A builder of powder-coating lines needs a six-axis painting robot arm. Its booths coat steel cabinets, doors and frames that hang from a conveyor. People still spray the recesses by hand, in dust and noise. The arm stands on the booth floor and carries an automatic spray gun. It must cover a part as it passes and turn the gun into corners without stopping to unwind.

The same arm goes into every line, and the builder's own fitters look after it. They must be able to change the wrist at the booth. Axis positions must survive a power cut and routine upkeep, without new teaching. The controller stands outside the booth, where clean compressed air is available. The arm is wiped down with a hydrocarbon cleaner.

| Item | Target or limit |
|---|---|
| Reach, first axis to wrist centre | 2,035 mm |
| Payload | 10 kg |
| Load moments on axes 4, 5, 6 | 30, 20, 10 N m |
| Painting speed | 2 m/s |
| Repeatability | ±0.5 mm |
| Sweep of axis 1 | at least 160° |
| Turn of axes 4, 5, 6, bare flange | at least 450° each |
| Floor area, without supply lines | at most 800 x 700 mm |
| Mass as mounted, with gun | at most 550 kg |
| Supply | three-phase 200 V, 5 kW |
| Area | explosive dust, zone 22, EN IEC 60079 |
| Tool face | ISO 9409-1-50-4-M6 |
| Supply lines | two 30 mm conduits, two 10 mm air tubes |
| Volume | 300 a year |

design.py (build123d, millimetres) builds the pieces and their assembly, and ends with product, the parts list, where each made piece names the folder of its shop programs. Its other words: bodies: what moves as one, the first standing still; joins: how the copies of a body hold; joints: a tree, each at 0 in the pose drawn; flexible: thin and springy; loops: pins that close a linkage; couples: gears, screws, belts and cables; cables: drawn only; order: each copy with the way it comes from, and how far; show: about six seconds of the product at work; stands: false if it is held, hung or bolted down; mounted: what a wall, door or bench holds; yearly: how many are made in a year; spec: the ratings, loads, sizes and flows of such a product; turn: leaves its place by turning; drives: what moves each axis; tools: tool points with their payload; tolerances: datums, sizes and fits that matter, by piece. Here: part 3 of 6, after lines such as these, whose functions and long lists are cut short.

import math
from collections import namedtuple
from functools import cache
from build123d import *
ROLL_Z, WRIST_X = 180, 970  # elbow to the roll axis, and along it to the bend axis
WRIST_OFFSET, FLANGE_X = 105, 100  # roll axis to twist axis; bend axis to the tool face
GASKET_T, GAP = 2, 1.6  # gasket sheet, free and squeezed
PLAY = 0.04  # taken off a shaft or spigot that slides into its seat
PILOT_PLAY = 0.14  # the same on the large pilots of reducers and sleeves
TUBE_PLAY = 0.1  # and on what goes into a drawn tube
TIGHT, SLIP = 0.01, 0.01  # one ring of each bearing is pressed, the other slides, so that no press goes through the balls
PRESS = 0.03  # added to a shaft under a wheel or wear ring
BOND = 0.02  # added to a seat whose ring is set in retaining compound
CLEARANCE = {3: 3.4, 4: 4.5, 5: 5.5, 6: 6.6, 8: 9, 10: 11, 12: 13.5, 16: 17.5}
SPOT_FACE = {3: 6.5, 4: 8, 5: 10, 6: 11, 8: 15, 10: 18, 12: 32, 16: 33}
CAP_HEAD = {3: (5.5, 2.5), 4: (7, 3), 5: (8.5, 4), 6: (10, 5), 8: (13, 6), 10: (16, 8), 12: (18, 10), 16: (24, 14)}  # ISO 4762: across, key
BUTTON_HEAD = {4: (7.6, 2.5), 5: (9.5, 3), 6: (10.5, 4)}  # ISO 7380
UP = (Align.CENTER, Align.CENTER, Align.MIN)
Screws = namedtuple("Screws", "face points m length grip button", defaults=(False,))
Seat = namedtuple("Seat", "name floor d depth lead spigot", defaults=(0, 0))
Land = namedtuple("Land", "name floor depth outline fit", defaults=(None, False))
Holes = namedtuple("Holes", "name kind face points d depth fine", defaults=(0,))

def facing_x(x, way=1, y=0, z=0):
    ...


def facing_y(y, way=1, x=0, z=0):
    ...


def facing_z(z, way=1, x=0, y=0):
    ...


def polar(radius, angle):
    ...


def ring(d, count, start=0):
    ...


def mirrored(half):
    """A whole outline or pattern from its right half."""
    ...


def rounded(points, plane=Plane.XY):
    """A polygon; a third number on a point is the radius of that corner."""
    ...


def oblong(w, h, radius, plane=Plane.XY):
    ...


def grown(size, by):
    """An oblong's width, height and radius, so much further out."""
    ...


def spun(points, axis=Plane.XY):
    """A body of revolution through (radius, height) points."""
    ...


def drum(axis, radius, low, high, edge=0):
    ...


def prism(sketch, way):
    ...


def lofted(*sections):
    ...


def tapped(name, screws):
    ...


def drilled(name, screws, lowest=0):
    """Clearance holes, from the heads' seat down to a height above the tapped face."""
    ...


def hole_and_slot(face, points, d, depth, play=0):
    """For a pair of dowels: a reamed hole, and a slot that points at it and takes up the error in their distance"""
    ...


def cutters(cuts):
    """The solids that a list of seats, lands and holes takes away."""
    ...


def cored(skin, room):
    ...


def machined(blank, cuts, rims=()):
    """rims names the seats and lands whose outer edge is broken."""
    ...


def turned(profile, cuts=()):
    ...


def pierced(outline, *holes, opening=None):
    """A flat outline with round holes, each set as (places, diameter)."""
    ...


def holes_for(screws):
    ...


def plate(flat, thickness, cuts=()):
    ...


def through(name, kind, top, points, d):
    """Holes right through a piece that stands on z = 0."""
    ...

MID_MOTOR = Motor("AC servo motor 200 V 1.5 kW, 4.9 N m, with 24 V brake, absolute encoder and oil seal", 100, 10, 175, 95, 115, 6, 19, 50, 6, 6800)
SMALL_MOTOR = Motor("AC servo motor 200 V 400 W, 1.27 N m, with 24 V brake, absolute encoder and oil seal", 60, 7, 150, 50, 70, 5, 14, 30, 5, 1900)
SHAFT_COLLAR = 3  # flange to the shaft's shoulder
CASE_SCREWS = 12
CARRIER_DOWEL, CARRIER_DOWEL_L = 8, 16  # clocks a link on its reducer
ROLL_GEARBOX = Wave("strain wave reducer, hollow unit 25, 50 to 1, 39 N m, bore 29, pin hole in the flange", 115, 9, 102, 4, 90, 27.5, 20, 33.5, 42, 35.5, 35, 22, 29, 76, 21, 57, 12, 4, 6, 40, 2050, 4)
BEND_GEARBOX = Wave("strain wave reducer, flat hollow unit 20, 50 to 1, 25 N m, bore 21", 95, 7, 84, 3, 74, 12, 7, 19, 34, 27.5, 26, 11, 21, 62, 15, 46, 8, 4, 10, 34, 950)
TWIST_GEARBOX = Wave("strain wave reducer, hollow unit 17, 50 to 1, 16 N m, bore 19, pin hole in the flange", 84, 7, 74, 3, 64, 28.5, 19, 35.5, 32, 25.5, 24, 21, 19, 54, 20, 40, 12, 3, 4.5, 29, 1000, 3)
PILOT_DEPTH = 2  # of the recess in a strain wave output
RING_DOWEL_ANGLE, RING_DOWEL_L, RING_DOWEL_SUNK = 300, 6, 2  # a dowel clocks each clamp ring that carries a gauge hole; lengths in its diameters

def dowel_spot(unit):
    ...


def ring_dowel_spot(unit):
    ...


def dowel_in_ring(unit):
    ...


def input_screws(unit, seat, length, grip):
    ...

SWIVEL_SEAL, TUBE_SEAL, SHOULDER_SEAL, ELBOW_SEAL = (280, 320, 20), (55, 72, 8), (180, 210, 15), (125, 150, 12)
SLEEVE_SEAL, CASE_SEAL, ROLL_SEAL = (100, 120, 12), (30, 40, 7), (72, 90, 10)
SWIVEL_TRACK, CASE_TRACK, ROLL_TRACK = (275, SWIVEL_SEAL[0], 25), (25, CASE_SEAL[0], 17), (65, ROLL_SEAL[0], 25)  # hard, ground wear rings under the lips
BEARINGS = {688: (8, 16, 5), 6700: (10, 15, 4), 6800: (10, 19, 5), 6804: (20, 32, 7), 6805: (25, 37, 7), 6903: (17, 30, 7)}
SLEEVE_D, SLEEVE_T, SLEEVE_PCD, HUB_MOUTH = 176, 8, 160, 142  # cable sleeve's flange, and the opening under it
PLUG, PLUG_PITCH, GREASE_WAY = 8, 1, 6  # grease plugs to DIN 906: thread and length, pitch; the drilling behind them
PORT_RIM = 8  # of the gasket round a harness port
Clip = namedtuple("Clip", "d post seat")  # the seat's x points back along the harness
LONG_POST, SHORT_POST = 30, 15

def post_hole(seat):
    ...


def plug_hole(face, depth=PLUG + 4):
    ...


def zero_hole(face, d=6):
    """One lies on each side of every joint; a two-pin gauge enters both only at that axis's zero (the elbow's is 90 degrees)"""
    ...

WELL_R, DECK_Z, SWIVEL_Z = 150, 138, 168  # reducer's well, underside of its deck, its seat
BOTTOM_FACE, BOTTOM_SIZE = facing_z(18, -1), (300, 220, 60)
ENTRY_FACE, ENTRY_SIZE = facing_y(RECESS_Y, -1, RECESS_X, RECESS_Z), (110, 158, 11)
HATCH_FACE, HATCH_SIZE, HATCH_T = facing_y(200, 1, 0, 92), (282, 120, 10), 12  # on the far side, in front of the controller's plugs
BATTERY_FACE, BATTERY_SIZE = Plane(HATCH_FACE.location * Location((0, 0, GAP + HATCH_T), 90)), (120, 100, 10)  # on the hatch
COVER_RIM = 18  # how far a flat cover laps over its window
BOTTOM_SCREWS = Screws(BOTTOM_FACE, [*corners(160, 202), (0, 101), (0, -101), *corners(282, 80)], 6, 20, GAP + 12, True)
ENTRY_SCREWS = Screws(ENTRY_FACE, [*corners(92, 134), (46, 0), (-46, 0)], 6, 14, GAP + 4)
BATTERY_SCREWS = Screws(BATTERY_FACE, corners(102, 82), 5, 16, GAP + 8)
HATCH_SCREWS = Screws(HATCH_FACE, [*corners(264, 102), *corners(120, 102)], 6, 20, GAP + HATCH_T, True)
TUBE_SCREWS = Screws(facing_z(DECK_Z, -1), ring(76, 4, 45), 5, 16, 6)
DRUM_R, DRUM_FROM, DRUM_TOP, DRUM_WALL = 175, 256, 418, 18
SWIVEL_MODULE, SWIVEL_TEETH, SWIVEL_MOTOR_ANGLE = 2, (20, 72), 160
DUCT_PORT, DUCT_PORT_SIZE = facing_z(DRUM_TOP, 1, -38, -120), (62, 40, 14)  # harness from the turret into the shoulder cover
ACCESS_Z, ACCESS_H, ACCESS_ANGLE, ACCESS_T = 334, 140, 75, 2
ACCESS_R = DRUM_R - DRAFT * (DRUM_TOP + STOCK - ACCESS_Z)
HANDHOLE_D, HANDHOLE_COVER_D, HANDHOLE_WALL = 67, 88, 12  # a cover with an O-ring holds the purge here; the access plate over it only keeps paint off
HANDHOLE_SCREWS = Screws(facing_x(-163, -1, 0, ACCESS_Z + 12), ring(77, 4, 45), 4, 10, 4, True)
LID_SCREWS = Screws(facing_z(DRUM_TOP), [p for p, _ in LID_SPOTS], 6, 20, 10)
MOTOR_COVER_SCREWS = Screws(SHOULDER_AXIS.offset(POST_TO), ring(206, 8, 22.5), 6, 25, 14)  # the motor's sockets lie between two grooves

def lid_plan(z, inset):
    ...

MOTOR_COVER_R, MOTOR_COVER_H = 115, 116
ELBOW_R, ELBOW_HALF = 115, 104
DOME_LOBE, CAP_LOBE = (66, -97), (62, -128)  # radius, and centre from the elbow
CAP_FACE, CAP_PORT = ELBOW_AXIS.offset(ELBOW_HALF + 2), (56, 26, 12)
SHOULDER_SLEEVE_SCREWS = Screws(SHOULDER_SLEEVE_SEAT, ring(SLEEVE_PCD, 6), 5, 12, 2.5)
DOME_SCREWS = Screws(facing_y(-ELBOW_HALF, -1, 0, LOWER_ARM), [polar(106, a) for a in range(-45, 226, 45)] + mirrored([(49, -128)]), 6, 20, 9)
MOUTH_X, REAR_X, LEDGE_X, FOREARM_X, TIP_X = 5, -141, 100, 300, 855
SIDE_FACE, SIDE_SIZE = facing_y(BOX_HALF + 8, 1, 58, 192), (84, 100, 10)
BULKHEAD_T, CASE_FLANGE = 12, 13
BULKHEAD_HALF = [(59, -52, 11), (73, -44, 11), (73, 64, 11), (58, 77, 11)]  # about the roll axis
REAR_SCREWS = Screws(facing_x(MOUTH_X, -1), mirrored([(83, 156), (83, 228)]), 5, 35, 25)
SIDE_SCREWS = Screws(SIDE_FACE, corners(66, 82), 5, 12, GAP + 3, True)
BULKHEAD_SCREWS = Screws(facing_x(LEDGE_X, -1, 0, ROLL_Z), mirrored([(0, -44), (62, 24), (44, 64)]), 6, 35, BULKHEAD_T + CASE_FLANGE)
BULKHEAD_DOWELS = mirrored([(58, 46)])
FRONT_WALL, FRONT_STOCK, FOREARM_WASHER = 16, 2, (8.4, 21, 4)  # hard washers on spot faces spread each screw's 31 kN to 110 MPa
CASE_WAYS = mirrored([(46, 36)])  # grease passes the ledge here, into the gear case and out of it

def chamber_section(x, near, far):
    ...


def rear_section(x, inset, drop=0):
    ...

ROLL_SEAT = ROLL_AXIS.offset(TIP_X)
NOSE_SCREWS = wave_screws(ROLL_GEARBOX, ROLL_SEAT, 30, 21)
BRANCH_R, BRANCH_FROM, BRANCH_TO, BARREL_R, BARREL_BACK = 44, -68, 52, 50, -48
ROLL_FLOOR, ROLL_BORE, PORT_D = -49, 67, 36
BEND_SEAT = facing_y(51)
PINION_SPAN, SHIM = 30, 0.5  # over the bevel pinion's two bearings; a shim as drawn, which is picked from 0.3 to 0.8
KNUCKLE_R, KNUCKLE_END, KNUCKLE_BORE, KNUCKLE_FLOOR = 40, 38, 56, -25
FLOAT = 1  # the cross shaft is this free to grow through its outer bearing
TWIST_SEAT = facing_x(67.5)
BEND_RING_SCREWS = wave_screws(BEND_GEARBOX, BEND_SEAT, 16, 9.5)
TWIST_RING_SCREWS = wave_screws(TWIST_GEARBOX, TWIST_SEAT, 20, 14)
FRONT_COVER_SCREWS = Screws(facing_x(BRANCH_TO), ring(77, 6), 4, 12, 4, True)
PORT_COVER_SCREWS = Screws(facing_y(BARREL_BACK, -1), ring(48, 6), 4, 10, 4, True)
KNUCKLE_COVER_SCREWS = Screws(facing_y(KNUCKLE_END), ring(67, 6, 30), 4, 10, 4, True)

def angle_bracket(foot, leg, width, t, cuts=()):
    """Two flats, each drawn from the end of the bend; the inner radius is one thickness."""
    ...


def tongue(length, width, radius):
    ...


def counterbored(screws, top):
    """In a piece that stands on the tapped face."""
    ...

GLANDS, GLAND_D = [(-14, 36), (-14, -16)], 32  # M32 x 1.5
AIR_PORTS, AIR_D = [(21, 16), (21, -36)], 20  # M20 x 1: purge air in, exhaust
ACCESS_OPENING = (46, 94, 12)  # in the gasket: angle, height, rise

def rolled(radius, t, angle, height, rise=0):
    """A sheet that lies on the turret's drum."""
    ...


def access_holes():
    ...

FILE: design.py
GUN_T, GUN_LEG, GUN_W, GUN_TILT = 6, 50, 50, 10  # bracket: sheet, leg, width; the gun's slant from the tool face
GUN_KNEE, GUN_RISE, GUN_PAD = (82, 170), 42, 28  # leg from the twist axis; the gun's axis above the tool face, and beside the leg
GUN_TIP, GUN_NOZZLE, GUN_TAIL = 395, 263, -75  # from the middle of its mounting pad
ON_GUN_BRACKET = Plane((FLANGE_X, *GUN_KNEE), (0, -1, 0), (1, 0, 0)).location
ON_GUN = Plane((FLANGE_X + GUN_RISE, GUN_KNEE[0] + GUN_PAD, GUN_KNEE[1]), (0, -1, 0), (-polar(1, GUN_TILT)[1], 0, -polar(1, GUN_TILT)[0])).location
TOOL_SCREWS = Screws(facing_x(FLANGE_X), ring(50, 4, 45), 6, 14, GUN_T)
GUN_SCREWS = Screws(facing_x(GUN_PAD), [(0, -14), (0, 14)], 6, 16, GUN_T)


def gun_bracket_flats():
    x, y, half = GUN_KNEE[0] - 2 * GUN_T, GUN_KNEE[1], GUN_W / 2
    with BuildSketch() as arm:
        add(rounded([(0, -half), (36, -half, 15), (x + 23, y - 8), (x - 23, y + 8), (9, half, 5), (0, half)]))
        with Locations((x, y)):
            Circle(35)
    foot = pierced(arm.sketch, ([(x + u, y + v) for u, v in TOOL_SCREWS.points], CLEARANCE[6]), ([(x, y)], 20))
    along = [polar(z, GUN_TILT) for _, z in GUN_SCREWS.points]
    return foot, pierced(tongue(GUN_LEG, GUN_W, 8), ([(GUN_RISE - 2 * GUN_T - v, u) for u, v in along], CLEARANCE[6]))


def make_gun_bracket():
    return angle_bracket(*gun_bracket_flats(), GUN_W, GUN_T)


# ---------------------------------------------------------------- gaskets
SQUEEZED = (GAP - GASKET_T) / 2  # a gasket is drawn this far into each of its faces


def gasket(outline, opening, *screws):
    return plate(pierced(outline, *[holes_for(s) for s in screws], opening=opening), GASKET_T)


def frame_gasket(size, screws):
    return gasket(oblong(*size), oblong(size[0] - 2 * COVER_RIM, size[1] - 2 * COVER_RIM, max(size[2] - COVER_RIM, 8)), screws)


def make_bottom_gasket():
    return frame_gasket(BOTTOM_SIZE, BOTTOM_SCREWS)


def make_entry_gasket():
    return frame_gasket(ENTRY_SIZE, ENTRY_SCREWS)


def make_battery_gasket():
    return frame_gasket(BATTERY_SIZE, BATTERY_SCREWS)


def make_hatch_gasket():
    return frame_gasket(HATCH_SIZE, HATCH_SCREWS)


def make_side_gasket():
    return frame_gasket(SIDE_SIZE, SIDE_SCREWS)


def make_access_gasket():
    return machined(cored(rolled(ACCESS_R + SQUEEZED, GASKET_T, ACCESS_ANGLE, ACCESS_H), rolled(ACCESS_R - 2, 6, *ACCESS_OPENING)), access_holes())


def make_lid_gasket():
    return gasket(lid_plan(0, 0.5), lid_plan(0, DRUM_WALL + 1), LID_SCREWS)


def port_gasket(size):
    return gasket(oblong(*grown(size, PORT_RIM)), oblong(*size))


def make_duct_gasket():
    return port_gasket(DUCT_PORT_SIZE)


def make_motor_cover_gasket():
    return gasket(Circle(MOTOR_COVER_R - 0.5), Circle(93), MOTOR_COVER_SCREWS)


def dome_plan(inset):
    with BuildSketch() as plan:
        Circle(ELBOW_R - inset)
        with Locations((0, DOME_LOBE[1])):
            Circle(DOME_LOBE[0] - inset)
    return plan.sketch


def make_dome_gasket():
    return gasket(dome_plan(0), dome_plan(18), DOME_SCREWS)


def make_cap_gasket():
    return port_gasket(CAP_PORT)


def make_rear_gasket():
    flat = REAR_SCREWS.face.location.inverse()
    return gasket(flat * rear_section(MOUTH_X, 0), flat * chamber_section(MOUTH_X, 75, 75), REAR_SCREWS)


# Slit grommets squeeze the harness between the axes, so that each axis twists its own length of it; the purge air has vents of its own
GROMMET_T, GROMMET_TIGHT, GROMMET_SLIT, GROMMET_SUNK = 10, 0.5, 0.6, 5
DUCT_BUNDLE, CAP_BUNDLE = ((-8, 3), 17.5), ((0, 0), 14.5)  # middle and diameter of the hole
DUCT_VENTS, CAP_VENTS = ([(16, 0)], 16), (mirrored([(17.5, 0)]), 10)


def grommet(port, centre, d, vents):
    with BuildSketch() as outline:
        add(port)
        offset(amount=GROMMET_TIGHT)
    return plate(pierced(outline.sketch, ([centre], d), vents, opening=Pos(*centre) * Rectangle(GROMMET_SLIT, 2 * d, align=(Align.CENTER, Align.MIN))), GROMMET_T)


def make_duct_grommet():
    return grommet(oblong(*DUCT_PORT_SIZE), *DUCT_BUNDLE, DUCT_VENTS)


def make_cap_grommet():
    return grommet(oblong(*CAP_PORT), *CAP_BUNDLE, CAP_VENTS)


# ---------------------------------------------------------------- tubes, rings and round covers
CORD, CORD_DEPTH, CORD_GROOVE = 2.5, 2, 3.2  # O-rings, and their grooves
TUBE_L, TUBE_BORE, TUBE_PILOT, TUBE_CORD, SLEEVE_L = 170, 45, TUBE_SEAL[0] + 1, 13, 26


def cord_groove(bore, middle):
    """Rising along a spigot."""
    r, floor = (bore - PLAY) / 2, bore / 2 - CORD_DEPTH
    return [(r, middle - CORD_GROOVE / 2), (floor, middle - CORD_GROOVE / 2), (floor, middle + CORD_GROOVE / 2), (r, middle + CORD_GROOVE / 2)]


CABLE_TUBE = [(TUBE_BORE / 2, 0, 2), (46, 0, 0.5), (46, TUBE_SCREWS.grip, 0.5), ((TUBE_PILOT - PLAY) / 2, TUBE_SCREWS.grip), *cord_groove(TUBE_PILOT, TUBE_CORD),
              ((TUBE_PILOT - PLAY) / 2, 20), (TUBE_SEAL[0] / 2, 22), (TUBE_SEAL[0] / 2, TUBE_L, 1.5), (TUBE_BORE / 2, TUBE_L, 2)]
CABLE_TUBE_CUTS = [Holes("screws", "drill", facing_z(0, -1), *holes_for(TUBE_SCREWS), TUBE_SCREWS.grip + 1)]
SLEEVE = [(44, 0, 2), ((SLEEVE_D - PILOT_PLAY) / 2, 0, 0.8), ((SLEEVE_D - PILOT_PLAY) / 2, SLEEVE_T, 0.5), (SLEEVE_SEAL[0] / 2, SLEEVE_T), (SLEEVE_SEAL[0] / 2, SLEEVE_L, 1.5), (44, SLEEVE_L, 2)]
SLEEVE_CUTS = counterbored(SHOULDER_SLEEVE_SCREWS, SLEEVE_T)


def make_cable_tube():
    return turned(CABLE_TUBE, CABLE_TUBE_CUTS)


def make_cable_sleeve():
    return turned(SLEEVE, SLEEVE_CUTS)


def over_flange(unit, r):
    """The inside of a ring that clamps a strain wave reducer, from its bore down."""
    return [(r, unit.thick, 0.3), (unit.flange / 2 + 0.05, unit.thick), (unit.flange / 2 + 0.05, 0.2, 0.4)]


NOSE_L, NOSE_R, NOSE_TIP = 45, 63, 50
BEND_RING_H, TWIST_RING_H, TWIST_RING_R = BEND_GEARBOX.rise - 1, TWIST_GEARBOX.rise - 1, 44
NOSE_IN, BEND_RING_IN, TWIST_RING_IN = ROLL_GEARBOX.body / 2 + 0.25, BEND_GEARBOX.output / 2 + 1, TWIST_GEARBOX.body / 2 + 0.25
NOSE = [(NOSE_R, 0.2, 0.5), (NOSE_R, 16), (NOSE_TIP, NOSE_L), (ROLL_SEAL[1] / 2, NOSE_L, 0.8), (ROLL_SEAL[1] / 2, NOSE_L - ROLL_SEAL[2] - 0.5),
        (ROLL_GEARBOX.output / 2 + 1, NOSE_L - ROLL_SEAL[2] - 0.5), (ROLL_GEARBOX.output / 2 + 1, ROLL_GEARBOX.rise), (NOSE_IN, ROLL_GEARBOX.rise), *over_flange(ROLL_GEARBOX, NOSE_IN)]
BEND_RING = [(BARREL_R, 0.2, 0.4), (BARREL_R, BEND_RING_H, 2), (BEND_RING_IN, BEND_RING_H, 0.3), *over_flange(BEND_GEARBOX, BEND_RING_IN)]
TWIST_RING = [(TWIST_RING_R, 0.2, 0.4), (TWIST_RING_R, TWIST_RING_H, 1.5), (TWIST_RING_IN, TWIST_RING_H, 0.3), *over_flange(TWIST_GEARBOX, TWIST_RING_IN)]
NOSE_GROOVE = SlotCenterPoint((7, 0), (0, 0), SPOT_FACE[NOSE_SCREWS.m])
NOSE_CUTS = [*[Land("screw groove", Plane((*p, NOSE_SCREWS.grip), (*p, 0), (0, 0, 1)), NOSE_L - NOSE_SCREWS.grip, NOSE_GROOVE) for p in NOSE_SCREWS.points],
             drilled("screws", NOSE_SCREWS._replace(face=Plane.XY), ROLL_GEARBOX.thick - 1), zero_hole(facing_y(-NOSE_R, -1, 0, 13), 4), dowel_in_ring(ROLL_GEARBOX)]
BEND_RING_CUTS = counterbored(BEND_RING_SCREWS, BEND_RING_H)
TWIST_RING_CUTS = [*counterbored(TWIST_RING_SCREWS, TWIST_RING_H), zero_hole(facing_y(-TWIST_RING_R, -1, 0, 12), 4), dowel_in_ring(TWIST_GEARBOX)]


def make_nose():
    return turned(NOSE, NOSE_CUTS)


def make_bend_ring():
    return turned(BEND_RING, BEND_RING_CUTS)


def make_twist_ring():
    return turned(TWIST_RING, TWIST_RING_CUTS)


SPIGOT_L, COVER_CORD = 7, -3.2  # of the round covers


def round_cover(d, bore, screws, plugs=1):
    r = (bore - PLAY) / 2
    profile = [(0, -SPIGOT_L), (r, -SPIGOT_L, 0.6), *cord_groove(bore, COVER_CORD), (r, 0), (d / 2, 0, 0.3), (d / 2, screws.grip, 1), (0, screws.grip)]
    return profile, [through("screws", "drill", screws.grip, *holes_for(screws))] + plugs * [plug_hole(facing_z(screws.grip), screws.grip + SPIGOT_L + 2)]


FRONT_COVER = round_cover(2 * BRANCH_R, ROLL_BORE, FRONT_COVER_SCREWS)
PORT_COVER = round_cover(60, PORT_D, PORT_COVER_SCREWS)
KNUCKLE_COVER = round_cover(2 * KNUCKLE_R, KNUCKLE_BORE, KNUCKLE_COVER_SCREWS)
HANDHOLE_COVER = round_cover(HANDHOLE_COVER_D, HANDHOLE_D, HANDHOLE_SCREWS, 0)


def make_front_cover():
    return turned(*FRONT_COVER)


def make_port_cover():
    return turned(*PORT_COVER)


def make_knuckle_cover():
    return turned(*KNUCKLE_COVER)


def make_handhole_cover():
    return turned(*HANDHOLE_COVER)


# The tool face is ISO 9409-1-50-4-M6.
TWIST_OUTPUT = TWIST_SEAT.offset(TWIST_GEARBOX.rise)
FLANGE_T, FLANGE_D, FLANGE_RECESS = FLANGE_X - TWIST_OUTPUT.origin.X, 63, 31.5
FLANGE_SCREWS = Screws(TWIST_OUTPUT, [p for p in ring(TWIST_GEARBOX.out_pcd, TWIST_GEARBOX.out_n) if abs(p[0]) > 1], TWIST_GEARBOX.out_m, 12, 8)  # none in line with the dowel
TOOL_FLANGE = [(0, 0.2 - PILOT_DEPTH), ((TWIST_GEARBOX.recess - PLAY) / 2, 0.2 - PILOT_DEPTH, 0.4), ((TWIST_GEARBOX.recess - PLAY) / 2, 0), (FLANGE_D / 2, 0, 0.5),
               (FLANGE_D / 2, FLANGE_T, 0.5), (FLANGE_RECESS / 2, FLANGE_T, 0.4), (FLANGE_RECESS / 2, FLANGE_T - 6), (0, FLANGE_T - 6)]

TOOL_FLANGE_CUTS = [*counterbored(FLANGE_SCREWS, FLANGE_T), through("tool screws", "tap", FLANGE_T, TOOL_SCREWS.points, 6), through("tool dowel", "ream", FLANGE_T, [(0, 25)], 6),
                    Seat("room for the hollow shaft", facing_z(2, -1), TWIST_GEARBOX.shaft + 1, PILOT_DEPTH + 2), zero_hole(facing_y(-FLANGE_D / 2, -1, 0, 6), 4)]


def make_tool_flange():
    return turned(TOOL_FLANGE, TOOL_FLANGE_CUTS)


# ---------------------------------------------------------------- spur gears
PRESSURE, BACKLASH = math.radians(20), 0.06  # each gear's teeth are this much thinner
KEY_DEPTH = {2: 1.2, 3: 1.8, 5: 3, 6: 3.5, 8: 5}  # DIN 6885, in the shaft
KEY_RISE = {2: 1, 3: 1.4, 5: 2.3, 6: 2.8, 8: 3.3}  # and in the hub
KEY_L = {2: 8, 3: 10}
GRUB, GRUB_Z = 5, -8  # a pinion's set screw: thread and length, place
WRIST_MODULE, WRIST_TEETH, WRIST_FACE = 1.5, (22, 34), 10
WRIST_CENTRES = WRIST_MODULE * sum(WRIST_TEETH) / 2
BULKHEAD_X = LEDGE_X - CASE_FLANGE - BULKHEAD_T
WHEEL_X = {"twist": 88, "bend": 102, "roll": 116}
MOTOR_ANGLE = {"roll": 90, "bend": 210, "twist": 330}  # round the roll axis, seen from behind
SWIVEL_GEAR_Z, SWIVEL_FACE, SWIVEL_HUB = 246, 20, 70
SWIVEL_GEAR_SCREWS = Screws(facing_z(SWIVEL_GEAR_Z), ring(96, 6), 6, 20, 13)

# A gear: its turned blank, its teeth from low to high, and the bore that a key sits in.
Gear = namedtuple("Gear", "profile module teeth low high bore key cuts", defaults=(0, ()))


def involute(angle):
    return math.tan(angle) - angle


def half_tooth(module, pitch_radius, radius):
    """Half the angle of a tooth at a radius, in degrees."""
    roll = math.acos(min(pitch_radius * math.cos(PRESSURE) / radius, 1))
    return math.degrees((math.pi * module / 2 - BACKLASH) / (2 * pitch_radius) + involute(PRESSURE) - involute(roll))


def tooth_gap(module, teeth):
    pitch = module * teeth / 2
    root, tip = pitch - 1.25 * module, pitch + 1.1 * module
    foot = max(root, pitch * math.cos(PRESSURE))
    radii = [foot + (tip - foot) * t for t in (0, 0.15, 0.4, 0.7, 1)]
    with BuildSketch() as gap:
        with BuildLine():
            flanks = [[polar(r, side * (180 / teeth - half_tooth(module, pitch, r))) for r in (root, *radii)] for side in (1, -1)]
            for flank in flanks:
                Spline(*flank[1:])
                if foot > root:
                    Line(*flank[:2])
            ThreePointArc(flanks[0][0], (root, 0), flanks[1][0])
            ThreePointArc(flanks[0][-1], (tip, 0), flanks[1][-1])
        make_face()
    return gap.sketch


def keyway(bore, key, start=-100):
    return prism(rounded([(0, -key / 2), (bore / 2 + KEY_RISE[key], -key / 2), (bore / 2 + KEY_RISE[key], key / 2), (0, key / 2)], facing_z(start)), (0, 0, 200))


def keyseat(d, key, z):
    """In a shaft along z, open toward +x."""
    return Land("keyseat", Plane((d / 2 - KEY_DEPTH[key], 0, z), (0, 0, 1), (1, 0, 0)), KEY_DEPTH[key] + 0.1, SlotOverall(KEY_L[key], key))


def toothed(blank, module, teeth, low, high):
    with BuildPart() as wheel:
        add(blank)
        with BuildSketch(facing_z(low)):
            with PolarLocations(0, teeth, 180 / teeth):
                add(tooth_gap(module, teeth))
        extrude(amount=high - low, mode=Mode.SUBTRACT)
    return wheel.part


def spur_gear(gear):
    wheel = toothed(turned(gear.profile, gear.cuts), gear.module, gear.teeth, gear.low, gear.high)
    return cored(wheel, keyway(gear.bore, gear.key)) if gear.key else wheel


def pinion(motor, module, teeth, reach, face, hub):
    """It hangs under the motor's flange, against the shaft's shoulder."""
    tip, bore = module * (teeth / 2 + 1), motor.shaft / 2
    profile = [(bore, -reach - face, 0.5), (tip, -reach - face, 0.5), (tip, -reach, 0.5), (hub / 2, -reach), (hub / 2, -SHAFT_COLLAR, 0.5), (bore, -SHAFT_COLLAR, 0.5)]
    return Gear(profile, module, teeth, -reach - face, -reach, motor.shaft, motor.key, [Holes("set screw", "tap", facing_y(hub / 2, 1, 0, GRUB_Z), [(0, 0)], GRUB, hub / 2 - bore + 2.5)])


def meshed(angle, teeth):
    """How far a pinion is turned that stands at this angle round its wheel."""
    return 180 + 180 / teeth[0] + angle * sum(teeth) / teeth[0]


SWIVEL_TIP, WHEEL_TIP = SWIVEL_MODULE * (SWIVEL_TEETH[1] / 2 + 1), WRIST_MODULE * (WRIST_TEETH[1] / 2 + 1)
WHEEL_SEAT = BEARINGS[6903][1] - TIGHT
WHEEL_RIM = [(WHEEL_TIP, 0, 0.5), (WHEEL_TIP, WRIST_FACE, 0.5)]
SWIVEL_PINION = pinion(MID_MOTOR, SWIVEL_MODULE, SWIVEL_TEETH[0], 33, SWIVEL_FACE, 34)
PINIONS = {axis: pinion(SMALL_MOTOR, WRIST_MODULE, WRIST_TEETH[0], x - BULKHEAD_X, WRIST_FACE, 24) for axis, x in WHEEL_X.items()}
SWIVEL_GEAR = Gear([(SWIVEL_HUB / 2, 0, 0.5), (SWIVEL_TIP, 0, 0.5), (SWIVEL_TIP, SWIVEL_FACE, 0.5), (SWIVEL_HUB / 2, SWIVEL_FACE, 0.5)],
                   SWIVEL_MODULE, SWIVEL_TEETH[1], 0, SWIVEL_FACE, SWIVEL_HUB, 0, counterbored(SWIVEL_GEAR_SCREWS, SWIVEL_FACE))
WHEELS = {axis: Gear(profile, WRIST_MODULE, WRIST_TEETH[1], 0, WRIST_FACE, bore, key) for axis, bore, key, profile in (
    ("twist", 8, 2, [(4, 0, 0.3), *WHEEL_RIM, (4, WRIST_FACE, 0.3)]),
    ("bend", 17, 3, [(8.5, 0, 0.3), *WHEEL_RIM, (13, WRIST_FACE), (13, 13.5, 0.5), (10.5, 13.5), (10.5, 14), (8.5, 14, 0.3)]),
    ("roll", 24.5, 3, [(12.25, 7), (WHEEL_SEAT / 2, 7), (WHEEL_SEAT / 2, 0, 0.5), *WHEEL_RIM, (16, WRIST_FACE), (16, 19.5, 0.5), (14.4, 19.5), (14.4, 20), (12.25, 20, 0.3)]))}


def make_swivel_pinion():
    return spur_gear(SWIVEL_PINION)


def make_swivel_gear():
    return spur_gear(SWIVEL_GEAR)


def make_roll_pinion():
    return spur_gear(PINIONS["roll"])


def make_bend_pinion():
    return spur_gear(PINIONS["bend"])


def make_twist_pinion():
    return spur_gear(PINIONS["twist"])


def make_roll_wheel():
    return spur_gear(WHEELS["roll"])


def make_bend_wheel():
    return spur_gear(WHEELS["bend"])


def make_twist_wheel():
    return spur_gear(WHEELS["twist"])


# ---------------------------------------------------------------- wrist gear case and bulkhead
BULKHEAD_FACE = facing_x(BULKHEAD_X, -1, 0, ROLL_Z)
MOTOR_SPOTS = [polar(WRIST_CENTRES, angle) for angle in MOTOR_ANGLE.values()]
WRIST_MOTOR_SCREWS = Screws(BULKHEAD_FACE, [(x + u, y + v) for x, y in MOTOR_SPOTS for u, v in ring(SMALL_MOTOR.pcd, 4, 45)], SMALL_MOTOR.m, 16, SMALL_MOTOR.plate)
WRIST_CLIP = Clip(14, SHORT_POST, Plane(Location((-51, 20, 0), 252)))  # on the bulkhead
CASE_X, CASE_FLOOR, CASE_END, CASE_BOSS, CASE_WALL = BULKHEAD_X + BULKHEAD_T, 136, 156, 54, 4
CASE_SEAL_X, TAIL_BEARING_X = 148, 81
KEEPER_SCREWS = Screws(facing_x(CASE_FLOOR, -1, 0, ROLL_Z), ring(46, 3, MOTOR_ANGLE["roll"]), 3, 8, 1)  # their washers keep the roll shaft's bearing in its seat
CASE_CHANNELS = list(zip(CASE_WAYS, (270, 0), (44, 30)))  # grease enters at a lower pinion and leaves at the upper one: start, direction, length


def trefoil(grow):
    """Round the wheels and their three pinions."""
    with BuildSketch() as outline:
        Circle(WHEEL_TIP + 3 + grow)
        with Locations(*MOTOR_SPOTS):
            Circle(20 + grow)
        fillet([v for v in outline.vertices() if abs(math.hypot(v.X, v.Y) - WHEEL_TIP - 3 - grow) < 0.01 and abs(v.Y) > 0.01], 11)
    return outline.sketch


def case_holes(depth):
    return [Holes("screws", "drill", Plane.XY, *holes_for(BULKHEAD_SCREWS), depth + 0.5), *hole_and_slot(Plane.XY, BULKHEAD_DOWELS, 6, depth + 1)]


GEAR_CASE_CUTS = [
    Land("gear chamber", facing_z(CASE_X - CASE_FLOOR), CASE_FLOOR - CASE_X, trefoil(0)),
    Seat("bearing seat", facing_z(CASE_X - CASE_FLOOR - BEARINGS[6805][2]), BEARINGS[6805][1] - TIGHT, BEARINGS[6805][2], 0.5),
    Seat("seal bore", facing_z(CASE_X - CASE_SEAL_X, -1), CASE_SEAL[1], CASE_END - CASE_SEAL_X, 0.8),
    Seat("shaft way", facing_z(CASE_X - CASE_SEAL_X + 6, -1), 33, 6), *case_holes(CASE_FLANGE),
    *[Land("grease channel", Plane((*start, -4), (*polar(1, angle), 0), (0, 0, 1)), 4, SlotCenterPoint((length / 2, 0), (0, 0), GREASE_WAY)) for start, angle, length in CASE_CHANNELS],
    Holes("grease ways", "drill", Plane.XY, CASE_WAYS, GREASE_WAY - 1, CASE_FLANGE + 0.5), tapped("keepers", KEEPER_SCREWS._replace(face=facing_z(CASE_X - CASE_FLOOR))),
]
BULKHEAD_CUTS = [
    *[Seat("motor pilot", facing_z(-BULKHEAD_T - 0.5, 1, *spot), SMALL_MOTOR.pilot, BULKHEAD_T + 0.5, 0.5) for spot in MOTOR_SPOTS],
    Seat("bearing seat", facing_z(BULKHEAD_X - TAIL_BEARING_X, -1), BEARINGS[688][1] - TIGHT, CASE_X - TAIL_BEARING_X, 0.5),
    Seat("relief", facing_z(BULKHEAD_X - TAIL_BEARING_X + 1, -1), 13, 1),
    Holes("motors", "tap", Plane.XY, WRIST_MOTOR_SCREWS.points, SMALL_MOTOR.m, BULKHEAD_T + 2), post_hole(WRIST_CLIP.seat)._replace(depth=BULKHEAD_T + 2), *case_holes(BULKHEAD_T),
]


def bulkhead_outline():
    return rounded(mirrored(BULKHEAD_HALF))


def make_gear_case():
    with BuildPart() as case:
        extrude(bulkhead_outline(), CASE_FLANGE, (0, 0, -1))
        extrude(trefoil(CASE_WALL), CASE_FLOOR + CASE_WALL - CASE_X, (0, 0, -1))
        Cylinder(CASE_BOSS / 2, CASE_END - CASE_X, align=(Align.CENTER, Align.CENTER, Align.MAX))
        add(cutters(GEAR_CASE_CUTS), mode=Mode.SUBTRACT)
    return case.part


def make_bulkhead():
    with BuildPart() as bulkhead:
        extrude(bulkhead_outline(), BULKHEAD_T, (0, 0, -1))
        add(cutters(BULKHEAD_CUTS), mode=Mode.SUBTRACT)
    return bulkhead.part


# ---------------------------------------------------------------- bevel gears
# Each stands on +z with its cone's apex at the origin, where a shim of its own sets it. The flanks are finish-milled along the teeth and polished after hardening, and run in NLGI 00 fluid grease:
# at 1.5 m/s in a painting stroke, and at 9.1 (bend) and 7.0 (twist) only in a slew at top speed. Straight stub teeth in place of ground spiral ones
BEVEL_MODULE, BEVEL_FACE, BEVEL_ADDENDUM, BEVEL_DEDENDUM = 2.5, 6, 2, 2.5
BEVEL_TEETH, BEVEL_FRONT, BEVEL_BACK = 22, 25, BEND_SEAT.origin.Y - BEND_GEARBOX.input_end - SHIM
MITRE_TEETH, MITRE_FRONT, MITRE_BACK, MITRE_BORE, MITRE_KEY_Z = 14, 15.2, 21, 8, 20.4


def journal(d):
    return (d + TIGHT) / 2


def sliding(d):
    return (d - SLIP) / 2


def fit(d):
    return (d - PLAY) / 2


def bevel_crown(teeth, front, back):
    """A blank's outline from its front face over the tips to its back."""
    pitch = BEVEL_MODULE * teeth / 2
    inner, rise = 1 - BEVEL_FACE / (pitch * math.sqrt(2)), BEVEL_ADDENDUM / math.sqrt(2)
    return [(2 * inner * pitch - front, front), (inner * (pitch + rise), inner * (pitch - rise), 0.3), (pitch + rise, pitch - rise, 0.3), (2 * pitch - back, back)]


def bevel_gap(teeth, z):
    """The gap between two teeth where it crosses a height."""
    pitch, cone = BEVEL_MODULE * teeth / 2, BEVEL_MODULE * teeth / math.sqrt(2)
    root, tip, base = cone - BEVEL_DEDENDUM, cone + BEVEL_ADDENDUM + 0.5, cone * math.cos(PRESSURE)

    def point(virtual, side):
        r = virtual / math.sqrt(2)
        return polar(r * z / (2 * pitch - r), side * (180 / teeth - math.sqrt(2) * half_tooth(BEVEL_MODULE, cone, virtual)))

    with BuildSketch(facing_z(z)) as gap:
        with BuildLine():
            Polyline(point(base, 1), point(root, 1), point(root, -1), point(base, -1))
            for side in (1, -1):
                Spline(*[point(base + (tip - base) * t, side) for t in (0, 0.15, 0.4, 0.7, 1)])
            ThreePointArc(point(tip, 1), point(tip, 0), point(tip, -1))
        make_face()
    return gap.sketch


def bevel_gear(profile, teeth, cuts=()):
    pitch = BEVEL_MODULE * teeth / 2
    with BuildPart() as gear:
        add(turned(profile, cuts))
        with PolarLocations(0, teeth):
            add(lofted(bevel_gap(teeth, pitch - 6), bevel_gap(teeth, pitch + 3)), mode=Mode.SUBTRACT)
    return gear.part


# The three drive shafts are located in the gear case and slide on greased splines of the wrist, which comes off as a unit with the nose's screws.
# Outside of the tube, where it starts and ends along the roll axis, and the teeth of its spline.
Shaft = namedtuple("Shaft", "d start end teeth")
SHAFTS, SHAFT_WALL = {"roll": Shaft(30, 163, 782, 57), "bend": Shaft(20, 174, 860, 35), "twist": Shaft(14, 180, 840, 14)}, 1.5
SPLINE_MODULE, SPLINE_L, SPLINE_FLOAT, RUN_OUT = 0.5, 14, 5, 9  # a spline ends short of its tube, and has a neck for the hob
TAIL_Z = {axis: WRIST_X - shaft.end - SPLINE_FLOAT for axis, shaft in SHAFTS.items()}  # from the bend axis


def spline_radius(axis, modules):
    return SPLINE_MODULE * (SHAFTS[axis].teeth / 2 + modules)


def spline_tail(axis, end, way=1, run_out=RUN_OUT):
    """A blank's outline from the neck over the spline to the end."""
    neck, tip, start = spline_radius(axis, -1.4), spline_radius(axis, 1), end - way * SPLINE_L
    return [(neck, start - way * run_out), (neck, start), (tip, start), (tip, end, 0.8)]


def splined(blank, axis, low):
    return toothed(blank, SPLINE_MODULE, SHAFTS[axis].teeth, low, low + SPLINE_L)


POCKET_Z, GUIDE_Z = BEVEL_FRONT + BEARINGS[6800][2], 63  # the floor under a mitre bearing; the front stub's second bearing
WHEEL_POCKET, PINION_POCKET, GUIDE_SEAT = BEARINGS[6800][1] - TIGHT, BEARINGS[6800][1] + BOND, BEARINGS[6700][1] + BOND
BEVEL_SCREWS = input_screws(BEND_GEARBOX, BEND_SEAT, 12, BEVEL_BACK + SHIM - BEVEL_FRONT)
PINION_TAIL = spline_tail("bend", TAIL_Z["bend"])
BEVEL_PINION = [(GUIDE_SEAT / 2, POCKET_Z, 0.3), (PINION_POCKET / 2, POCKET_Z), (PINION_POCKET / 2, BEVEL_FRONT, 0.3), *bevel_crown(BEVEL_TEETH, BEVEL_FRONT, BEVEL_BACK), (11.5, BEVEL_BACK), (11.5, -ROLL_FLOOR),
                (journal(20), -ROLL_FLOOR), (journal(20), PINION_TAIL[0][1], 0.5), *PINION_TAIL, (5.5, TAIL_Z["bend"]), (5.5, GUIDE_Z + 4.5), (GUIDE_SEAT / 2, GUIDE_Z + 4.5)]
BEVEL_WHEEL = [(7.5, POCKET_Z), (WHEEL_POCKET / 2, POCKET_Z), (WHEEL_POCKET / 2, BEVEL_FRONT, 0.3), *bevel_crown(BEVEL_TEETH, BEVEL_FRONT, BEVEL_BACK),
               (fit(BEND_GEARBOX.bore), BEVEL_BACK), (fit(BEND_GEARBOX.bore), BEVEL_BACK + 8, 0.5), (7.5, BEVEL_BACK + 8)]
BEVEL_WHEEL_CUTS = [Holes("screws", "drill", facing_z(BEVEL_FRONT, -1), *holes_for(BEVEL_SCREWS), BEVEL_BACK - BEVEL_FRONT + 0.2)]
MITRE_HUB = BEVEL_FRONT - SHIM
MITRE_GEAR = [(MITRE_BORE / 2, MITRE_FRONT, 0.3), *bevel_crown(MITRE_TEETH, MITRE_FRONT, MITRE_BACK), (6.4, MITRE_BACK), (6.4, MITRE_HUB), (MITRE_BORE / 2, MITRE_HUB, 0.3)]
SPACER_L = PINION_SPAN - 2 * BEARINGS[6804][2]
PINION_SPACER = [(10.1, 0, 0.3), (11.5, 0, 0.2), (11.5, SPACER_L, 0.2), (10.1, SPACER_L, 0.3)]


def make_bevel_pinion():
    return splined(bevel_gear(BEVEL_PINION, BEVEL_TEETH), "bend", TAIL_Z["bend"] - SPLINE_L)


def make_bevel_wheel():
    return bevel_gear(BEVEL_WHEEL, BEVEL_TEETH, BEVEL_WHEEL_CUTS)


def make_mitre_gear():
    return cored(bevel_gear(MITRE_GEAR, MITRE_TEETH), keyway(MITRE_BORE, 2))


def make_pinion_spacer():
    return turned(PINION_SPACER)


def make_wheel_shim():
    return plate(pierced(Circle(BEND_GEARBOX.input / 2), ([(0, 0)], BEND_GEARBOX.bore + 0.3), holes_for(BEVEL_SCREWS)), SHIM)


# ---------------------------------------------------------------- wrist shafts
# Each tube spans the forearm freely: the nest first whirls at 5000 rpm, and the fastest shaft turns at 3960.
SPIGOT, WELD_GROOVE, SPLINE_SOCKET_L = 10, 0.8, 21  # how far a tube and its end piece lap
CUP_IN = {axis: (shaft.d + TUBE_PLAY) / 2 for axis, shaft in SHAFTS.items()}
CUP_OUT = {axis: shaft.d / 2 + SHAFT_WALL for axis, shaft in SHAFTS.items()}
TUBE_Z = {axis: shaft.start - WHEEL_X[axis] for axis, shaft in SHAFTS.items()}  # a stub is measured from its wheel's rear face
GUIDE_X = 169  # the twist shaft's second bearing, in the bend stub
GUIDE_FLOOR, GUIDE_COLLAR = GUIDE_X - WHEEL_X["bend"], GUIDE_X + BEARINGS[6700][2] - WHEEL_X["twist"]
THRUST_WASHER, END_PLAY = (10, 18, 1), 0.2  # between the twist wheel and the bend stub
BEND_STUB_END = WHEEL_X["twist"] + WRIST_FACE + THRUST_WASHER[2] + END_PLAY - WHEEL_X["bend"]
CIRCLIPS = {17: (1, 16.2, 1.1, 2.3), 8: (0.8, 7.6, 0.9, 1.5)}  # DIN 471: thickness, groove, its width, the ring's width
SHIMS = {"Bend": (17, 24), "Twist": (8, 14), "Mitre": (8, 12), "Pinion": (26, 32)}  # behind the two circlips, the mitre gears and the pinion's bearings


def clip_groove(d, r):
    _, floor, width, _ = CIRCLIPS[d]
    return [(r, -SHIM - width), (floor / 2, -SHIM - width), (floor / 2, -SHIM), (r, -SHIM)]


def cup(axis, floor):
    """An end piece's outline round a tube that stands on this floor."""
    return [(CUP_OUT[axis], floor + SPIGOT, 0.5), (CUP_IN[axis], floor + SPIGOT, 0.3), (CUP_IN[axis], floor)]


def tube_plug(shoulder):
    """And into the twist tube."""
    r = SHAFTS["twist"].d / 2
    return [(r, shoulder, WELD_GROOVE), (r - SHAFT_WALL - TUBE_PLAY / 2, shoulder), (r - SHAFT_WALL - TUBE_PLAY / 2, shoulder + SPIGOT, 0.4)]


ROLL_WHEEL_SEAT, TRACK_SEAT, TRACK_Z = (WHEELS["roll"].bore + PRESS) / 2, (CASE_TRACK[0] + PRESS) / 2, CASE_FLOOR + BEARINGS[6805][2] - WHEEL_X["roll"]
STUBS = {
    "roll": [(9.5, 7.5), (ROLL_WHEEL_SEAT, 7.5, 0.5), (ROLL_WHEEL_SEAT, 20), (sliding(25), 20.5), (sliding(25), TRACK_Z), (TRACK_SEAT, TRACK_Z + 0.5), (TRACK_SEAT, TRACK_Z + CASE_TRACK[2]),
             (CUP_OUT["roll"], TRACK_Z + CASE_TRACK[2], 0.5), *cup("roll", TUBE_Z["roll"]), (9.5, TUBE_Z["roll"], 1)],
    "bend": [(5.5, BEND_STUB_END), (sliding(17), BEND_STUB_END, 0.3), *clip_groove(17, sliding(17)), (sliding(17), 21), (9, 21), (9, GUIDE_FLOOR - 3), (CUP_OUT["bend"], GUIDE_FLOOR - 3, 1),
             *cup("bend", TUBE_Z["bend"]), (GUIDE_SEAT / 2, TUBE_Z["bend"], 1), (GUIDE_SEAT / 2, GUIDE_FLOOR), (5.5, GUIDE_FLOOR, 1)],
    "twist": [(0, -7.5), (sliding(8), -7.5, 0.5), *clip_groove(8, sliding(8)), (sliding(8), WRIST_FACE), (fit(10), WRIST_FACE), (fit(10), GUIDE_COLLAR - 5), (journal(10), GUIDE_COLLAR - 4.5),
              (journal(10), GUIDE_COLLAR), (5.6, GUIDE_COLLAR), (SHAFTS["twist"].d / 2, GUIDE_COLLAR + 2), *tube_plug(TUBE_Z["twist"]), (0, TUBE_Z["twist"] + SPIGOT)],
}
STUB_KEYSEATS = {axis: keyseat(WHEELS[axis].bore, WHEELS[axis].key, z) for axis, z in (("roll", 14), ("bend", 7), ("twist", 5))}

# A socket is measured rearward from its tube's end.
SOCKET_BORE = {axis: spline_radius(axis, -0.8) for axis in SHAFTS}
SPLINE_SOCKETS = {axis: [(SOCKET_BORE[axis], -SPLINE_SOCKET_L, 1.8), (CUP_OUT[axis], -SPLINE_SOCKET_L, 0.4), *cup(axis, 0), (SOCKET_BORE[axis], 0)] for axis in ("roll", "bend")}
SPLINE_SOCKETS["twist"] = [(SOCKET_BORE["twist"], -SPLINE_SOCKET_L, 1.8), (SHAFTS["twist"].d / 2, -SPLINE_SOCKET_L, 0.4), *tube_plug(0), (SOCKET_BORE["twist"], SPIGOT)]

ROLL_INPUT_SCREWS = input_screws(ROLL_GEARBOX, ROLL_SEAT, 10, 5.5)
COUPLING_L, COUPLING_BORE = ROLL_INPUT_SCREWS.face.origin.X - SHAFTS["roll"].end, 24
COUPLING_TAIL = spline_tail("roll", SPLINE_FLOAT, -1, COUPLING_L - ROLL_INPUT_SCREWS.grip - SPLINE_FLOAT - SPLINE_L)
ROLL_COUPLING = [(COUPLING_BORE / 2, SPLINE_FLOAT, 1), *COUPLING_TAIL[::-1], (ROLL_GEARBOX.input / 2, COUPLING_L - ROLL_INPUT_SCREWS.grip, 0.3), (ROLL_GEARBOX.input / 2, COUPLING_L, 0.3),
                 (fit(ROLL_GEARBOX.bore), COUPLING_L), (fit(ROLL_GEARBOX.bore), COUPLING_L + 4, 0.5), (COUPLING_BORE / 2, COUPLING_L + 4, 1)]
ROLL_COUPLING_CUTS = [Holes("screws", "drill", facing_z(COUPLING_L), *holes_for(ROLL_INPUT_SCREWS), ROLL_INPUT_SCREWS.grip + 0.5)]

# Every mitre gear sits on the same keyed end, under a screw and washer.
MITRE_END = [(0, MITRE_FRONT + 0.5), (fit(MITRE_BORE), MITRE_FRONT + 0.5, 0.3), (fit(MITRE_BORE), BEVEL_FRONT)]
MITRE_SCREW = Screws(facing_z(MITRE_FRONT + 0.5, -1), [(0, 0)], 3, 8, 1.5)
MITRE_KEYSEAT = keyseat(MITRE_BORE, 2, MITRE_KEY_Z)
MITRE_END_CUTS = [MITRE_KEYSEAT, tapped("gear screw", MITRE_SCREW)]
TWIST_INPUT_SCREWS = input_screws(TWIST_GEARBOX, facing_z(TWIST_SEAT.origin.X), 8, 3.5)
TWIST_INPUT_Z = TWIST_INPUT_SCREWS.face.origin.Z
STUB_TAIL = spline_tail("twist", TAIL_Z["twist"])
FRONT_STUB = [*MITRE_END, (journal(10), BEVEL_FRONT, 0.3), (journal(10), POCKET_Z), (5.75, POCKET_Z), (5.75, GUIDE_Z), (journal(10), GUIDE_Z), (journal(10), GUIDE_Z + 4.5), (4.8, GUIDE_Z + 5.5),
              (4.8, STUB_TAIL[0][1], 0.4), *STUB_TAIL, (0, TAIL_Z["twist"])]
CROSS_HALF = [*MITRE_END, (sliding(10), BEVEL_FRONT, 0.3)]
CROSS_SHAFT = [*CROSS_HALF, (sliding(10), POCKET_Z), (6, POCKET_Z), (6, WRIST_OFFSET - POCKET_Z - 3 * FLOAT), (sliding(10), WRIST_OFFSET - POCKET_Z - 3 * FLOAT),
               *[(r, WRIST_OFFSET - z, *edge) for r, z, *edge in CROSS_HALF[::-1]]]
CROSS_SHAFT_CUTS = [*MITRE_END_CUTS, keyseat(MITRE_BORE, 2, WRIST_OFFSET - MITRE_KEY_Z), tapped("gear screw", MITRE_SCREW._replace(face=facing_z(CROSS_SHAFT[-1][1])))]
TWIST_COUPLING = [*MITRE_END, (6, BEVEL_FRONT), (6, TWIST_INPUT_Z - 3.5), (TWIST_GEARBOX.input / 2, TWIST_INPUT_Z - 3.5, 0.3), (TWIST_GEARBOX.input / 2, TWIST_INPUT_Z, 0.3),
                  (fit(TWIST_GEARBOX.bore), TWIST_INPUT_Z), (fit(TWIST_GEARBOX.bore), TWIST_INPUT_Z + 10, 0.5), (0, TWIST_INPUT_Z + 10)]
TWIST_COUPLING_CUTS = [*MITRE_END_CUTS, Holes("screws", "drill", facing_z(TWIST_INPUT_Z), *holes_for(TWIST_INPUT_SCREWS), 4)]


def shaft_tube(shaft):
    with BuildPart() as tube:
        with BuildSketch():
            Circle(shaft.d / 2)
            Circle(shaft.d / 2 - SHAFT_WALL, mode=Mode.SUBTRACT)
        extrude(amount=shaft.end - shaft.start)
    return tube.part


def make_roll_tube():
    return shaft_tube(SHAFTS["roll"])


def make_bend_tube():
    return shaft_tube(SHAFTS["bend"])


def make_twist_tube():
    return shaft_tube(SHAFTS["twist"])


def spline_section(axis):
    """The outline of the broach for a socket."""
    pitch, teeth = spline_radius(axis, 0), SHAFTS[axis].teeth
    flank = [(r, half_tooth(SPLINE_MODULE, pitch, r) + math.degrees(BACKLASH / 2 / r)) for r in (spline_radius(axis, k) for k in (-1, -0.2, 0.5, 1.2))]
    tooth = [*((r, -half) for r, half in flank), *flank[::-1]]
    return [polar(r, k * 360 / teeth + angle) for k in range(teeth) for r, angle in tooth]


def spline_socket(axis):
    with BuildPart() as socket:
        add(turned(SPLINE_SOCKETS[axis]))
        extrude(rounded(spline_section(axis)), SPLINE_SOCKET_L, both=True, mode=Mode.SUBTRACT)
    return socket.part


def make_roll_socket():
    return spline_socket("roll")


def make_bend_socket():
    return spline_socket("bend")


def make_twist_socket():
    return spline_socket("twist")


def make_roll_stub():
    return turned(STUBS["roll"], [STUB_KEYSEATS["roll"]])


def make_bend_stub():
    return turned(STUBS["bend"], [STUB_KEYSEATS["bend"]])


def make_twist_stub():
    return turned(STUBS["twist"], [STUB_KEYSEATS["twist"]])


def make_roll_coupling():
    return splined(turned(ROLL_COUPLING, ROLL_COUPLING_CUTS), "roll", SPLINE_FLOAT)


def make_front_stub():
    return splined(turned(FRONT_STUB, MITRE_END_CUTS), "twist", TAIL_Z["twist"] - SPLINE_L)


def make_cross_shaft():
    return turned(CROSS_SHAFT, CROSS_SHAFT_CUTS)


def make_twist_coupling():
    return turned(TWIST_COUPLING, TWIST_COUPLING_CUTS)


# ---------------------------------------------------------------- motors and reducers
def sockets(motor):
    """Power and encoder socket on the motor's +x side: width, top, middle of the plug, start, end."""
    flat, size = motor.flange / 2, min(motor.flange / 5, 16)
    top = flat + (1 if motor is SMALL_MOTOR else size + 8)  # the small motor's leads leave rearward, the others' forward
    return [(size, flat + size, flat + size / 2, 0.58 * motor.length, 0.72 * motor.length), (10, top, top - 4, 0.8 * motor.length, 0.88 * motor.length)]


def make_motor_case(motor):
    with BuildPart() as case:
        with BuildSketch():
            Rectangle(motor.flange, motor.flange)
            Circle(motor.pcd / 2 + motor.m + 1.5, mode=Mode.INTERSECT)
            with PolarLocations(motor.pcd / 2, 4, 45):
                Circle(CLEARANCE[motor.m] / 2, mode=Mode.SUBTRACT)
        extrude(amount=motor.plate)
        with BuildSketch():
            RegularPolygon(motor.flange / 2, 8, major_radius=False, rotation=22.5)
        extrude(amount=0.76 * motor.length)
        add(drum(Plane.XY, motor.flange / 3, 0, motor.length, 3))
        add(turned([(0, -2.5), (motor.pilot / 2, -2.5, 0.5), (motor.pilot / 2, 0), (0, 0)]))
        for width, top, _, start, end in sockets(motor):
            with Locations((top / 2, 0, start)):
                Box(top, width, end - start, align=UP)
        add(drum(Plane.XY, motor.shaft / 2 + 3.05, -3, 0.7 * motor.length + 0.1), mode=Mode.SUBTRACT)
    return case.part


END_THREAD = 16  # in the end of a motor's shaft


def end_screw(motor):
    return Screws(facing_z(-motor.reach, -1), [(0, 0)], motor.m, 20, 8)


def make_motor_rotor(motor):
    r = motor.shaft / 2
    with BuildPart() as rotor:
        add(turned([(0, -motor.reach), (r - 0.01, -motor.reach, 0.5), (r - 0.01, -SHAFT_COLLAR), (r + 3, -SHAFT_COLLAR), (r + 3, 0.7 * motor.length), (0, 0.7 * motor.length)]))
        with BuildSketch(Plane((0, 0, -motor.reach / 2 - 2), (0, 0, 1), (1, 0, 0))):
            SlotOverall(motor.reach - 10, motor.key)
        extrude(amount=r + KEY_RISE[motor.key] - 0.3)
        with Locations(end_screw(motor).face):
            Hole(motor.m / 2, END_THREAD)
    return rotor.part


OUTPUT_THREAD = 24  # depth of the tapped holes in a cycloidal reducer's output


def blind(points, d, start, end):
    return [drum(facing_z(0, 1, *p), d / 2, start, end) for p in points]


def make_cycloid_case(unit, *dowel_holes):
    bore, pilot = unit.output / 2, (unit.pilot - PILOT_PLAY) / 2
    screw_holes = ring(unit.case_pcd, CASE_SCREWS, 15), CLEARANCE[unit.case_m]
    return turned([(bore, 4), (unit.body / 2, 4, 1.5), (unit.body / 2, unit.low), (unit.flange / 2, unit.low), (unit.flange / 2, unit.high), (pilot, unit.high),
                   (pilot, unit.length, 1), (bore, unit.length)], [Holes("flange", "spot", facing_z(unit.high), *holes, unit.high - unit.low) for holes in (screw_holes, *dowel_holes)])


def make_cycloid_output(unit, bore):
    r, end = bore / 2 + 0.05, unit.length - 4.1
    return cored(turned([(r, 0), ((unit.output - PILOT_PLAY) / 2, 0, 0.5), ((unit.output - PILOT_PLAY) / 2, end), (r, end), (r, 40.1), (r + 5, 40.1), (r + 5, 29.9), (r, 29.9)]),
                 blind(ring(unit.out_pcd, unit.out_n), unit.out_m, 0, OUTPUT_THREAD) + blind([dowel_spot(unit)], CARRIER_DOWEL, 0, CARRIER_DOWEL_L / 2 + 1))


def make_input_pinion(motor):
    r, hole, floor, end = motor.shaft / 2, CLEARANCE[motor.m] / 2, -motor.reach - 1, -motor.reach - end_screw(motor).grip
    return cored(turned([(hole, end), (r + 8, end, 1), (r + 8, -SHAFT_COLLAR), (r, -SHAFT_COLLAR, 0.5), (r, floor), (hole, floor)]), keyway(motor.shaft, motor.key, floor))


def make_centre_gear():
    top, r = SWIVEL_GEAR_Z - SWIVEL_Z, fit(SWIVEL_HUB)
    return cored(turned([(30, 30), (r + 5, 30), (r + 5, 40), (r, 40), (r, top - 10), (55, top - 10), (55, top), (r, top), (r, top + 5, 0.5), (30, top + 5)]),
                 blind(SWIVEL_GEAR_SCREWS.points, 6, top - 10, top))


def make_wave_case(unit):
    inner, outer = unit.shaft / 2 + 0.05, unit.output / 2 + 0.05
    holes = ring(unit.pcd, CASE_SCREWS, 15) + ([ring_dowel_spot(unit)] if unit.pin else [])
    flange = pierced(Circle(unit.flange / 2), ([(0, 0)], unit.body - 4), (holes, CLEARANCE[unit.m]))
    with BuildPart() as case:
        add(turned([(inner, -unit.depth), (unit.body / 2, -unit.depth, 0.8), (unit.body / 2, unit.body_top, 0.8), (outer, unit.body_top), (outer, 2), (inner + 2, 2), (inner + 2, -4.1), (inner, -4.1)]))
        extrude(flange, unit.thick, (0, 0, 1))
    return case.part


def make_wave_output(unit):
    inner, floor = unit.shaft / 2 + 0.05, unit.rise - PILOT_DEPTH
    return cored(turned([(inner, 2.1), (unit.output / 2, 2.1), (unit.output / 2, unit.rise, 0.5), (unit.recess / 2, unit.rise), (unit.recess / 2, floor), (inner, floor)]),
                 blind(ring(unit.out_pcd, unit.out_n), unit.out_m, unit.rise - unit.out_depth, unit.rise))


def make_wave_generator(unit):
    back, r = -unit.depth - 0.1, unit.shaft / 2
    return cored(turned([(unit.bore / 2, -unit.input_end, 0.4), (unit.input / 2, -unit.input_end), (unit.input / 2, back), (r, back), (r, -4), (r + 2, -4), (r + 2, 2), (r, 2), (r, unit.shaft_top), (unit.bore / 2, unit.shaft_top)]),
                 blind(ring(unit.input_pcd, 6), 3, -unit.input_end, back))


# ---------------------------------------------------------------- standard parts
NUTS = {6: (10, 5.2), 12: (18, 10.8), 16: (24, 14.8), AIR_D: (24, 5), GLAND_D: (36, 4)}  # across flats, height
WASHERS = {3: (3.2, 12, 1), 8: FOREARM_WASHER, 16: (17, 30, 3)}


def hexagon(across, low, high):
    with BuildPart() as bar:
        with BuildSketch(facing_z(low)):
            RegularPolygon(across / 2, 6, major_radius=False)
        extrude(amount=high - low)
    return bar.part


def annulus(bore, outside, width):
    return spun([(bore / 2, 0), (outside / 2, 0), (outside / 2, width), (bore / 2, width)])


@cache
def make_screw(m, length, button=False):
    across, key = (BUTTON_HEAD if button else CAP_HEAD)[m]
    head = [(across / 2, 0.1 * m), (0.38 * across, 0.4 * m), (0.22 * across, 0.55 * m)] if button else [(across / 2, m, m / 10)]
    top = head[-1][1]
    return cored(turned([(0, -length), (m / 2, -length, m / 10), (m / 2, 0), (across / 2, 0), *head, (0, top)]), hexagon(key, 0.45 * top, top))


@cache
def make_set_screw(m, length):
    return cored(turned([(0, -length), (m / 2, -length, 0.6), (m / 2, 0), (0, 0)]), hexagon(m / 2, -0.39 * length, 0))


def make_rod(m, length):
    return turned([(0, -length), (m / 2, -length, 0.6), (m / 2, 0, 0.6), (0, 0)])


def make_dowel(d, length):
    return turned([(0, 0), (d / 2, 0, 0.6), (d / 2, length, 0.6), (0, length)])


def make_ring_dowel(unit):
    return make_dowel(unit.pin, RING_DOWEL_L * unit.pin)


def make_nut(m):
    return cored(hexagon(NUTS[m][0], 0, NUTS[m][1]), drum(Plane.XY, m / 2, 0, NUTS[m][1]))
